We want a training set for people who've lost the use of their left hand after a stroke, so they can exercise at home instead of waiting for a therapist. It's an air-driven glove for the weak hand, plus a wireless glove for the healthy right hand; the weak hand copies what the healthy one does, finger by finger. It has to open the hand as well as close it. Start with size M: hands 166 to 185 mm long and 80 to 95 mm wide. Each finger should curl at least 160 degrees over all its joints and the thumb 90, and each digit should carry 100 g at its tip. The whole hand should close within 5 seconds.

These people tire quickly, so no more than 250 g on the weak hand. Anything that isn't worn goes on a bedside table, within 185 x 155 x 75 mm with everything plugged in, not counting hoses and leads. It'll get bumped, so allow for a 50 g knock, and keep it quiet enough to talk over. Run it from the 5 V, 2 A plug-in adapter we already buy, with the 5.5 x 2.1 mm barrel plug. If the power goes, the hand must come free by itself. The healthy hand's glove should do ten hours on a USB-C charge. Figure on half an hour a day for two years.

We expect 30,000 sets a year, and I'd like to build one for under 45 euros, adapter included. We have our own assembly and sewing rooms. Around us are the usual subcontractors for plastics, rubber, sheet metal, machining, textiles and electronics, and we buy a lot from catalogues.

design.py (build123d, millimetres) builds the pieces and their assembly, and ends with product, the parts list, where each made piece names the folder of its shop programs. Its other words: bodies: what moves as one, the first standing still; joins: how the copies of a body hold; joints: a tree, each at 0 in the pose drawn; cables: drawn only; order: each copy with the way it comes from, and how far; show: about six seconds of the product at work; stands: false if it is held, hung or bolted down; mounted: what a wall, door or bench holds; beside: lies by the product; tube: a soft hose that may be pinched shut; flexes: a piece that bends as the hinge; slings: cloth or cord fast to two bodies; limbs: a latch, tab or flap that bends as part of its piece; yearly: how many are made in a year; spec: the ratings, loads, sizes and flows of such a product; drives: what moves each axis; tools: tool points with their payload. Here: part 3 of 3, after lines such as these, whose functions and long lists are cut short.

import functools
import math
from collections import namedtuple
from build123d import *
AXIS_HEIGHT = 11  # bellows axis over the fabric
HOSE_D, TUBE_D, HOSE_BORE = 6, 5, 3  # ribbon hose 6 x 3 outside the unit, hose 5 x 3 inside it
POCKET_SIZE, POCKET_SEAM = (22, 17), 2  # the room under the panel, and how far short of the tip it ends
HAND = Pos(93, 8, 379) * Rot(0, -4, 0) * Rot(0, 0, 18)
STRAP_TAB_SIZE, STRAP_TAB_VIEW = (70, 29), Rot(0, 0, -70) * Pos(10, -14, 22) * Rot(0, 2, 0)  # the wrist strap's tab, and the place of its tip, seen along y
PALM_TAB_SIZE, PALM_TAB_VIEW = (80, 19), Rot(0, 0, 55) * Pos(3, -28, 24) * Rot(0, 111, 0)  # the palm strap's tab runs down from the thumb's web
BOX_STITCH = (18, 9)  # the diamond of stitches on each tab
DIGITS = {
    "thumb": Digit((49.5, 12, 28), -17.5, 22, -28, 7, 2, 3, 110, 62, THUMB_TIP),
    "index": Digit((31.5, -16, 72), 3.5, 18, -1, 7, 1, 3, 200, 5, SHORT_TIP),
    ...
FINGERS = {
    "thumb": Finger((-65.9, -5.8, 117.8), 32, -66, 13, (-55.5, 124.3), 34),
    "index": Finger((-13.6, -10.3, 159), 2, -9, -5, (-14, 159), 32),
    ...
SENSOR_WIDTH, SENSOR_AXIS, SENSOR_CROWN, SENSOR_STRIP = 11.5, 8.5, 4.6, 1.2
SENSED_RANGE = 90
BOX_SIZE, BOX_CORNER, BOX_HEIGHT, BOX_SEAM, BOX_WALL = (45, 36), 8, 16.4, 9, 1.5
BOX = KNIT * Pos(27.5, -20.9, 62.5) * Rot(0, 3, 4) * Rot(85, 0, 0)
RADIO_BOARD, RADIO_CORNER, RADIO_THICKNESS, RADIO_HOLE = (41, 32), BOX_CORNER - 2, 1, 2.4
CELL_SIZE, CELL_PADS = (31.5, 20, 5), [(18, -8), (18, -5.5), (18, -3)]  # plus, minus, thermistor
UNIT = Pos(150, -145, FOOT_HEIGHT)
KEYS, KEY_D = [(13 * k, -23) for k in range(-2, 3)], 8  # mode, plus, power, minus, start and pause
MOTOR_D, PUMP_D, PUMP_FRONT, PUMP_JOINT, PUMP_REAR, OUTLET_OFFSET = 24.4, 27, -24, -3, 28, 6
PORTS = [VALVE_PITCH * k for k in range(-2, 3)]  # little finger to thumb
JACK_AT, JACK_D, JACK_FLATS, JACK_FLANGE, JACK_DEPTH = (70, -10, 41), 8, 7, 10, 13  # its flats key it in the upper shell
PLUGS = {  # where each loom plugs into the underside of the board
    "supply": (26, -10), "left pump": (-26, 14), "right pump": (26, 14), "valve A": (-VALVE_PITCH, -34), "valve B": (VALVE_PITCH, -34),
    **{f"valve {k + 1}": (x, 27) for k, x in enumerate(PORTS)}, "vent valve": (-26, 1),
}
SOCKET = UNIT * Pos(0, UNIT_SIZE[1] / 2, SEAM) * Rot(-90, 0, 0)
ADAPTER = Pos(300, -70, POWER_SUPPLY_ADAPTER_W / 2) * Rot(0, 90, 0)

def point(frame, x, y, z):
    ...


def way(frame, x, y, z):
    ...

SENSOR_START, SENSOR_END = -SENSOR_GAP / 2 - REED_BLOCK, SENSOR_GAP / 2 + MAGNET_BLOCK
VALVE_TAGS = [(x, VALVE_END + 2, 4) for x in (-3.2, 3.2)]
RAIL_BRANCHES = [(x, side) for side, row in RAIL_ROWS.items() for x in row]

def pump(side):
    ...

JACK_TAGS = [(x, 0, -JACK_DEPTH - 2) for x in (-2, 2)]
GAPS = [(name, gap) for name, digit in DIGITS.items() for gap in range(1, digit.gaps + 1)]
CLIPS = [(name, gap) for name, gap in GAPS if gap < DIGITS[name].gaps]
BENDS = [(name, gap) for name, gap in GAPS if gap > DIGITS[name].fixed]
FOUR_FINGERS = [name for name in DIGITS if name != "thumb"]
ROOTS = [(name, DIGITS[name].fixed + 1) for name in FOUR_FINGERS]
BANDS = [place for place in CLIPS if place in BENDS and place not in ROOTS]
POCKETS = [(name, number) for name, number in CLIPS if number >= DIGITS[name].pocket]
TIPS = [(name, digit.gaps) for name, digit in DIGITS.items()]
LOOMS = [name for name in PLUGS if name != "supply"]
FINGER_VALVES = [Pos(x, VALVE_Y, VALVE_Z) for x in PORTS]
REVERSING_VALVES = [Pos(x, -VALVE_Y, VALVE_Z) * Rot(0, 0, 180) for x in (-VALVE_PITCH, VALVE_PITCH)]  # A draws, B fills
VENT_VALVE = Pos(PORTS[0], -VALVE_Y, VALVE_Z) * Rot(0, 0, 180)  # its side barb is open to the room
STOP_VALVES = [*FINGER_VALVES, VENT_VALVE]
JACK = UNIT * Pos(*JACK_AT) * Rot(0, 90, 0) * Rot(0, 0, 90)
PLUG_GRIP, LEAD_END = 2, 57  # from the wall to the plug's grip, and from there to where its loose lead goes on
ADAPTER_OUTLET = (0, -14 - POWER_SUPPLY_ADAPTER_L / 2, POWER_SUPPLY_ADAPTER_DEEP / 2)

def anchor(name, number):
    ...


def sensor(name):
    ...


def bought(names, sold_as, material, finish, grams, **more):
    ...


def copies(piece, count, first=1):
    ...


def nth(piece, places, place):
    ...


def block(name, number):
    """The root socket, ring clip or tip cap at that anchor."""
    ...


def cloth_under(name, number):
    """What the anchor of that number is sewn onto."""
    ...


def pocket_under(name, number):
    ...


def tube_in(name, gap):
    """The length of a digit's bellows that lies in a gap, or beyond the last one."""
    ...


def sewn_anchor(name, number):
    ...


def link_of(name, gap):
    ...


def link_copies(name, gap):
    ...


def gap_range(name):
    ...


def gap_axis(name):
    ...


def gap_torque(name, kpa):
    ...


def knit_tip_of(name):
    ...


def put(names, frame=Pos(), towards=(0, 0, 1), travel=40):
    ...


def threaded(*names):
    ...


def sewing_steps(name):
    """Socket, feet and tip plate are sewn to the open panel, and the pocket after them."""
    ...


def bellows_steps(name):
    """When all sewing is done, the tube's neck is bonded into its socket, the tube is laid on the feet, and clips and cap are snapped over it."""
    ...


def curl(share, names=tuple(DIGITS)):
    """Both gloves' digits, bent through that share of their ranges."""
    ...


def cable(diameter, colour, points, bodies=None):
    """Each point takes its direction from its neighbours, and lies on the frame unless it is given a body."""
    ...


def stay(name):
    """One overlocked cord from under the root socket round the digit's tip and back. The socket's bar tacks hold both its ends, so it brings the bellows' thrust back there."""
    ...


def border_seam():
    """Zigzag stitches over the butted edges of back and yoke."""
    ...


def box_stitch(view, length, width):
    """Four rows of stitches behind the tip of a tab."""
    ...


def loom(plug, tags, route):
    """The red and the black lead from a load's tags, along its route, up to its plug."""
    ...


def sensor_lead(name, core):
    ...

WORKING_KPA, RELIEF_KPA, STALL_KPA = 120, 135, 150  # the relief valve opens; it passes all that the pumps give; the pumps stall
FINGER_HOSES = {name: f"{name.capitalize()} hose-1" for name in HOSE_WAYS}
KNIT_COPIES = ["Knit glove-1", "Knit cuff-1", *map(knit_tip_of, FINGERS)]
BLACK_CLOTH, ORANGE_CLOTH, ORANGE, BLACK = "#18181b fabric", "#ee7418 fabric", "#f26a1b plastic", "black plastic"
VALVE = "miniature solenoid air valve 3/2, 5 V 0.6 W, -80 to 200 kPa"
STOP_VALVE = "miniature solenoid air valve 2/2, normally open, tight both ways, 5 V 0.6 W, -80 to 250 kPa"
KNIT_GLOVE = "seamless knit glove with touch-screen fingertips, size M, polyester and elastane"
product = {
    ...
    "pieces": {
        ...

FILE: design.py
        **bought("Valve coil", VALVE, "steel", "zinc steel", 10), **bought("Valve head", VALVE, "acetal (POM)", "white plastic", 1),
        **bought("Stop valve coil", STOP_VALVE, "steel", "zinc steel", 10), **bought("Stop valve head", STOP_VALVE, "acetal (POM)", "white plastic", 1),
        **bought("Relief valve", f"miniature air relief valve, opens at {WORKING_KPA} kPa, 5 l/min at {RELIEF_KPA} kPa, 3 mm barb", "acetal (POM)", "blue plastic", 2),
        **bought("Rail plug", "silicone stopper 4 mm", "silicone", "grey rubber", 0.1), **bought("Tee", "barbed hose tee 3 mm", "PP", "white plastic", 0.3),
        **bought("Link hose", "silicone hose 5 x 3, 11 long", "silicone", "white rubber", 0.2, tube=TUBE_D),
        **{name: {"bought": f"silicone hose 5 x 3, {length} long", "material": "silicone", "finish": "white rubber", "tube": TUBE_D} for name, length in
           {"Left suction hose": 20, "Right suction hose": 42, "Left delivery hose": 62, "Right delivery hose": 39, "Delivery elbow": 27, "Finger elbow": 44}.items()},
        **bought("Thumb hose, Index hose, Middle hose, Ring hose, Little hose", "five-way silicone ribbon hose 6 x 3, black", "silicone", "#2a2a2d rubber", 11, tube=HOSE_D),
        **bought("Knit glove", KNIT_GLOVE, "fabric", BLACK_CLOTH, 12), **bought("Knit cuff", KNIT_GLOVE, "fabric", BLACK_CLOTH, 5),
        **bought("Knit thumb tip, Knit index tip, Knit middle tip, Knit ring tip, Knit little tip", KNIT_GLOVE, "fabric", BLACK_CLOTH, 1),
        **bought("Reed sensor", "reed switch in a capsule 5.5 x 28, normally open, pull-in 15 to 20 AT, drop-out 10 AT or more, with twin lead", "ABS", BLACK, 1.5),
        **bought("Cell", "lithium polymer pouch cell 502030, 3.7 V, 250 mAh, with protection board and thermistor", "foil pouch, lithium polymer", "silver foil", 6.5),
    },
    "bodies": {"frame": ["Lower shell-1"], **{link_of(*bend): link_copies(*bend) for bend in BENDS}},
    "joins": [
        ["Top panel-1", "Upper shell-1", "glue"], ["Silencer-1", "Lower shell-1", "glue"],
        ["Socket bezel-1", "Air socket-1", "weld"],  # ultrasonic, with a shear joint at each peg
        ["Air plug-1", "Socket bezel-1", "snap"],
        ["Adapter barrel-1", "Power socket-1", "press"],  # the socket's contact spring holds it, and it pulls out by hand
        *([copy, "Lower shell-1", "glue"] for copy in copies("Foot", 4)),
        *([copy, "Main board-1", "solder"] for copy in [*copies("Key spring", len(KEYS)), *copies("Loom header", len(LOOMS))]),
        *([plug, header, "press"] for plug, header in zip(copies("Loom plug", len(LOOMS)), copies("Loom header", len(LOOMS)))),
        ["Supply header-1", "Main board-1", "solder"], ["Supply plug-1", "Supply header-1", "press"],
        *([f"Pump sleeve-{k}", f"Pump motor-{k}", "glue"] for k in (1, 2)),
        *([copy, "Valve rail-1", "press"] for copy in [*copies("Rail plug", 2), *copies("Link hose", len(RAIL_BRANCHES))]),
        *([f"Link hose-{k}", copy, "press"] for k, copy in enumerate([*copies("Stop valve head", 6), "Valve head-1", "Relief valve-1", "Valve head-2", "Valve head-1"], 1)),
        ["Link hose-10", "Tee-1", "press"], ["Delivery elbow-1", "Valve head-2", "press"], ["Delivery elbow-1", "Tee-2", "press"],
        *([f"{side} {line} hose-1", copy, "press"] for k, side in enumerate(("Left", "Right"), 1) for t, line in enumerate(("suction", "delivery"), 1) for copy in (f"Pump head-{k}", f"Tee-{t}")),
        *([f"Finger elbow-{k}", copy, "press"] for k in range(1, 6) for copy in (f"Stop valve head-{k}", "Air socket-1")),
        *([hose, copy, "press"] for name, hose in FINGER_HOSES.items() for copy in ("Air plug-1", block(name, 0))),
        # The side seam stays open at the little finger's edge of the wrist; the strap tab closes it, and hooks onto the wrist band.
        # The palm strap is sewn at the little finger's edge, passes through the thumb's web, and hooks onto the loop-faced back with the palm tab.
        *([copy, "Glove back-1", "sew"] for copy in ("Finger yoke-1", "Glove palm-1", "Cuff binding-1", "Wrist band-1", cloth_under(*ROOTS[-1]))),
        *([copy, "Glove palm-1", "sew"] for copy in ("Thumb gusset-1", "Thumb heel-1", "Cuff binding-1", "Wrist strap-1", "Palm strap-1")),
        *([copy, "Thumb gusset-1", "sew"] for copy in ("Thumb heel-1", cloth_under(*BANDS[0]))),
        *([cloth_under(name, gap + 1), cloth_under(name, gap), "sew"] for name, gap in ROOTS),  # each finger is made up by itself, and butted to the yoke with a flat seam
        ["Strap tab-1", "Wrist strap-1", "sew"], ["Palm tab-1", "Palm strap-1", "sew"],
        *([sewn_anchor(name, number), cloth_under(name, number), "sew"] for name, digit in DIGITS.items() for number in range(digit.gaps + 1)),
        *([nth("Tip plate", DIGITS, name), cloth_under(name, digit.gaps), "sew"] for name, digit in DIGITS.items()),
        *([pocket_under(name, number), cloth_under(name, number - k), "sew"] for name, number in [*POCKETS, *TIPS] for k in (0, 1) if (name, number - k) not in ROOTS),
        *([tube_in(name, 1), block(name, 0), "glue"] for name in DIGITS),  # solvent primer and polyurethane adhesive
        *([block(name, gap), sewn_anchor(name, gap), "snap"] for name, gap in GAPS),
        *([block(name, gap), tube_in(name, gap + 1), "snap"] for name, gap in CLIPS),
        *([nth("Sensor holder", FINGERS, name), copy, how] for name in FINGERS for copy, how in
          (("Knit glove-1", "sew"), (knit_tip_of(name), "sew"), (nth("Reed sensor", FINGERS, name), "press"), (nth("Magnet", FINGERS, name), "press"))),
        ["Wrist base-1", "Knit glove-1", "sew"],
        ["Cell-1", "Wrist base-1", "glue"], ["Wrist face-1", "Wrist lid-1", "glue"],  # both by adhesive tape; the face peels off to reach the two screws
    ],
    # Each digit is one soft axis, shared evenly between its gaps, and turns about its panel; the panel's stretch is left out
    "joints": [
        {"name": link_of(name, gap), "type": "hinge", "on": link_of(name, gap - 1), "moves": link_of(name, gap), "at": point(anchor(name, gap - 0.5), 0, 0, 0),
         "axis": gap_axis(name), "range": [0, gap_range(name)], "flexes": tube_in(name, gap)}
        for name, gap in BENDS
    ],
    "slings": [
        *([cloth_under(name, gap), link_of(name, gap - 1), link_of(name, gap)] for name, gap in BENDS),
        *([pocket_under(name, gap), link_of(name, gap - 1), link_of(name, gap)] for name, gap in [*POCKETS, *TIPS] if (name, gap - 1) not in ROOTS),
        *(["Finger yoke-1", "frame", link_of(*root)] for root in ROOTS),
    ],
    # The wearer's finger swings the magnet away from the reed switch. Only the sensed joint of each finger bends
    "limbs": [
        {"name": f"mirror {name}", "of": nth("Sensor holder", FINGERS, name), "box": [[0, -SENSOR_WIDTH, -1], [SENSOR_END + 1, SENSOR_WIDTH, 2 * SENSOR_AXIS]],
         "at": point(sensor(name), 0, 0, SENSOR_STRIP / 2), "axis": way(sensor(name), 0, 1, 0), "range": [0, SENSED_RANGE], "with": [nth("Magnet", FINGERS, name), knit_tip_of(name)]}
        for name in FINGERS
    ],
    # All gaps of a digit share one air line, and so one pressure. One digit alone fills in a second, all five together in four.
    "drives": [
        {"joint": link_of(name, gap), "by": [block(name, gap - 1), tube_in(name, gap)], "rated": gap_torque(name, WORKING_KPA),
         "peak": gap_torque(name, RELIEF_KPA), "speed": round(gap_range(name))}
        for name, gap in BENDS
    ],
    "tools": [{"on": block(name, digit.gaps), "at": point(anchor(name, digit.gaps), 0, 0, -POCKET_SIZE[1]), "payload_kg": 0.1} for name, digit in DIGITS.items()],

    # Supply: 5 V, 2 A from the adapter, through the power socket and a fuse on the main board.
    #   Two pumps, 0.45 A each: one transistor each, started softly and set by pulses, looms "left pump" and "right pump".
    #   Valves A and B, 0.12 A each, never on together: a transistor each, looms "valve A" and "valve B".
    #   Five finger valves, 0.12 A each: a transistor each, looms "valve 1" to "valve 5". Powered, each holds the pressure or the vacuum in its bellows,
    #   while the rail fills or empties the others; so each digit moves by itself, and the pumps never run with more than four shut.
    #   Vent valve, 0.12 A: straight on the switched supply of the valves, loom "vent valve". Unpowered, it opens the rail, and so every bellows, to the room.
    #   Controller, display, five touch keys and 433 MHz receiver, 0.1 A. The pause key stops the pumps and opens the finger valves, and A and B in turn let the glove breathe through the idle pumps.
    #   The power key has a latch of its own, which cuts the supply of all pumps and valves without the controller, and so vents the glove. All together take 1.72 A at most.
    #   Each loom is 120 mm longer than its way, so that the upper shell can lie beside the lower one; that slack is left out
    # Mirror glove: 3.7 V, 20 mA from the cell, charged at 5 V, 0.1 A by USB-C. Each reed switch has a twin lead to an input of the radio board.
    #   Asleep, with its transmitter's supply and the reeds' pull-ups switched off, it takes under 10 uA.
    "cables": [
        cable(3.6, "black", [point(ADAPTER, *ADAPTER_OUTLET), point(ADAPTER * Pos(0, -12), *ADAPTER_OUTLET), *(point(JACK, 0, 0, PLUG_GRIP + LEAD_END + z) for z in (12, 0))]),
        *loom("supply", [point(JACK, *tag) for tag in JACK_TAGS], [(x, JACK_AT[1], z) for x, z in ((48, 39.5), (36, 35.5), (28.5, 36))]),
        *(lead for side, plug in ((-1, "left pump"), (1, "right pump")) for lead in
          loom(plug, [point(UNIT * pump(side), 0, PUMP_REAR + 3, z) for z in (-9, 9)], [(side * 39, 32, 19), (side * 34, 28, 29), (side * 28, 18, 36)])),
        *(lead for k, place in enumerate(FINGER_VALVES) for lead in
          loom(f"valve {k + 1}", [point(UNIT * place, *tag) for tag in VALVE_TAGS], [(PORTS[k] + 2, 48, 17), (PORTS[k] + 5.5, 44, 27), (PORTS[k] + 5, 38, 35.5), (PORTS[k] + 1.5, 31, 37)])),
        *(lead for place, plug in zip(REVERSING_VALVES, ("valve A", "valve B")) for lead in
          loom(plug, [point(UNIT * place, *tag) for tag in VALVE_TAGS[::-1]], [(PLUGS[plug][0], -45.5, 20), (PLUGS[plug][0], -44.5, 30), (PLUGS[plug][0], -38, 35.5)])),
        *loom("vent valve", [point(UNIT * VENT_VALVE, *tag) for tag in VALVE_TAGS[::-1]], [(-22, -47, 20), (-22, -46.5, 30), (-23, -36, 35.5), (-26, -12, 35.5), (-26, -3, 36)]),
        *(sensor_lead(name, core) for name in FINGERS for core in (-1, 1)),
        *(cable(1, colour, [point(BOX, CELL_SIZE[0] / 2, y, 4), point(BOX, x - 0.5, y, 5), point(BOX, x, y, BOX_SEAM - RADIO_THICKNESS)]) for colour, (x, y) in zip(("red", "black", "yellow"), CELL_PADS)),
        *map(stay, DIGITS), border_seam(),
        *box_stitch(STRAP_TAB_VIEW, *BOX_STITCH[::-1]), *box_stitch(PALM_TAB_VIEW, *BOX_STITCH),
    ],
    "order": [
        {"put": ["Lower shell-1"]},
        {"group": "valves", "steps": [
            {"put": ["Valve rail-1"]}, put("Rail plug-1", towards=(-1, 0, 0), travel=8), put("Rail plug-2", towards=(1, 0, 0), travel=8),
            put(copies("Link hose", 5), towards=(0, 1, 0), travel=10), put(copies("Link hose", 4, 6), towards=(0, -1, 0), travel=10),
            *(put([f"Stop valve head-{k}", f"Stop valve coil-{k}"], place, (0, 1, 0), 10) for k, place in enumerate(STOP_VALVES, 1)),
            *(put([f"Valve head-{k}", f"Valve coil-{k}"], place, (0, 1, 0), 10) for k, place in enumerate(REVERSING_VALVES, 1)),
            put("Relief valve-1", towards=(0, -1, 0), travel=30),
        ]},
        put("@valves", travel=60), put(copies("Valve bar", 2), travel=50), put(copies("Screw", 4, 9), travel=50), put("Silencer-1", travel=60),
        *(step for k in (1, 2) for step in (
            {"group": f"pump {k}", "steps": [{"put": [f"Pump motor-{k}", f"Pump head-{k}"]}, put(f"Pump sleeve-{k}", towards=(0, 1, 0))]}, put(f"@pump {k}", travel=60))),
        put("Link hose-10"), put("Tee-1"), put("Delivery elbow-1"), put("Tee-2", towards=(0, -1, 0), travel=7),
        threaded("Left suction hose-1", "Right suction hose-1", "Left delivery hose-1", "Right delivery hose-1"),
        {"group": "socket", "steps": [{"put": ["Air socket-1"]}, put(copies("O-ring", 5), SOCKET, travel=10), put("Socket bezel-1", SOCKET, travel=10)]},
        put("@socket"), threaded(*copies("Finger elbow", 5)),
        {"group": "board", "steps": [{"put": ["Main board-1"]}, put(copies("Key spring", len(KEYS)), travel=15), put([*copies("Loom header", len(LOOMS)), "Supply header-1"], towards=(0, 0, -1), travel=10)]},
        {"group": "top", "steps": [
            {"put": ["Upper shell-1"]}, put("Top panel-1", travel=10), put("Power socket-1", JACK, travel=20), put("Socket nut-1", JACK, (0, 0, -1), 20), put("@board", towards=(0, 0, -1)),
            put(copies("Screw", 4, 5), towards=(0, 0, -1)), put([*copies("Loom plug", len(LOOMS)), "Supply plug-1"], towards=(0, 0, -1)),
        ]},
        put("@top", travel=50), put(copies("Screw", 4), towards=(0, 0, -1), travel=70), put(copies("Foot", 4), towards=(0, 0, -1), travel=10),
        put("Air plug-1", SOCKET, travel=20),
        {"group": "palm", "steps": [
            {"put": ["Thumb gusset-1"]}, *sewing_steps("thumb"), put("Thumb heel-1", HAND, (0, 0, -1)), put("Glove palm-1", HAND, (-1, -1, 0)), put("Wrist strap-1", HAND, (-1, 1, 0)),
        ]},
        {"group": "training glove", "steps": [
            {"put": ["Glove back-1"]}, put("Finger yoke-1", HAND), put("Wrist band-1", HAND, (0, -1, 0)), *(step for name in FOUR_FINGERS for step in sewing_steps(name)),
            put("@palm", HAND, (0, 1, 0)), put("Cuff binding-1", HAND, (0, 0, -1), 15), threaded("Palm strap-1"), threaded("Strap tab-1", "Palm tab-1"),
            *(step for name in DIGITS for step in bellows_steps(name)),
        ]},
        put("@training glove"), threaded(*FINGER_HOSES.values()),
        *({"group": f"{name} sensor", "steps": [
            {"put": [nth("Sensor holder", FINGERS, name)]}, put(nth("Magnet", FINGERS, name), sensor(name), (1, 0, 0), 10), put(nth("Reed sensor", FINGERS, name), sensor(name), (-1, 0, 0), 30),
        ]} for name in FINGERS),
        {"group": "mirror glove", "steps": [
            {"put": KNIT_COPIES}, *(put(f"@{name} sensor", sensor(name), travel=20) for name in FINGERS),
            *(put(names, BOX, travel=20) for names in ("Wrist base-1", "Cell-1", "Radio board-1", "Wrist lid-1", copies("Small screw", 2), "Wrist face-1")),
        ]},
        put("@mirror glove"), put("Adapter case-1, Adapter pins-1, Adapter lead-1, Adapter barrel-1", JACK, travel=15),
    ],
    "show": [
        {"move": curl(0.55), "seconds": 1.2}, {"move": curl(0), "seconds": 1},
        {"move": curl(0.8, ("index", "middle", "ring", "little")), "seconds": 1.2}, {"move": curl(0), "seconds": 1},
        {"move": curl(0.65, ("thumb", "index")), "seconds": 1}, {"move": curl(0), "seconds": 1},
    ],
    "stands": False,
    "mounted": ["Glove back-1", "Knit glove-1"],  # the wearer's hands hold both gloves
    "beside": ["Adapter case-1"],
    "spec": {
        "grams": 750,
        "volts": 5, "watts": 9,
        "loads": [{"in": copy, "bar": STALL_KPA / 100} for copy in ("Valve rail-1", "Air plug-1", tube_in("middle", 1))],
        "flows": [{"of": "air", "bar": STALL_KPA / 100, "in": point(UNIT * pump(1), OUTLET_OFFSET, PUMP_FRONT - 1, 0),
                   "out": point(anchor("middle", DIGITS["middle"].gaps), 0, 0, AXIS_HEIGHT), "bore": 1.5}],
    },
}
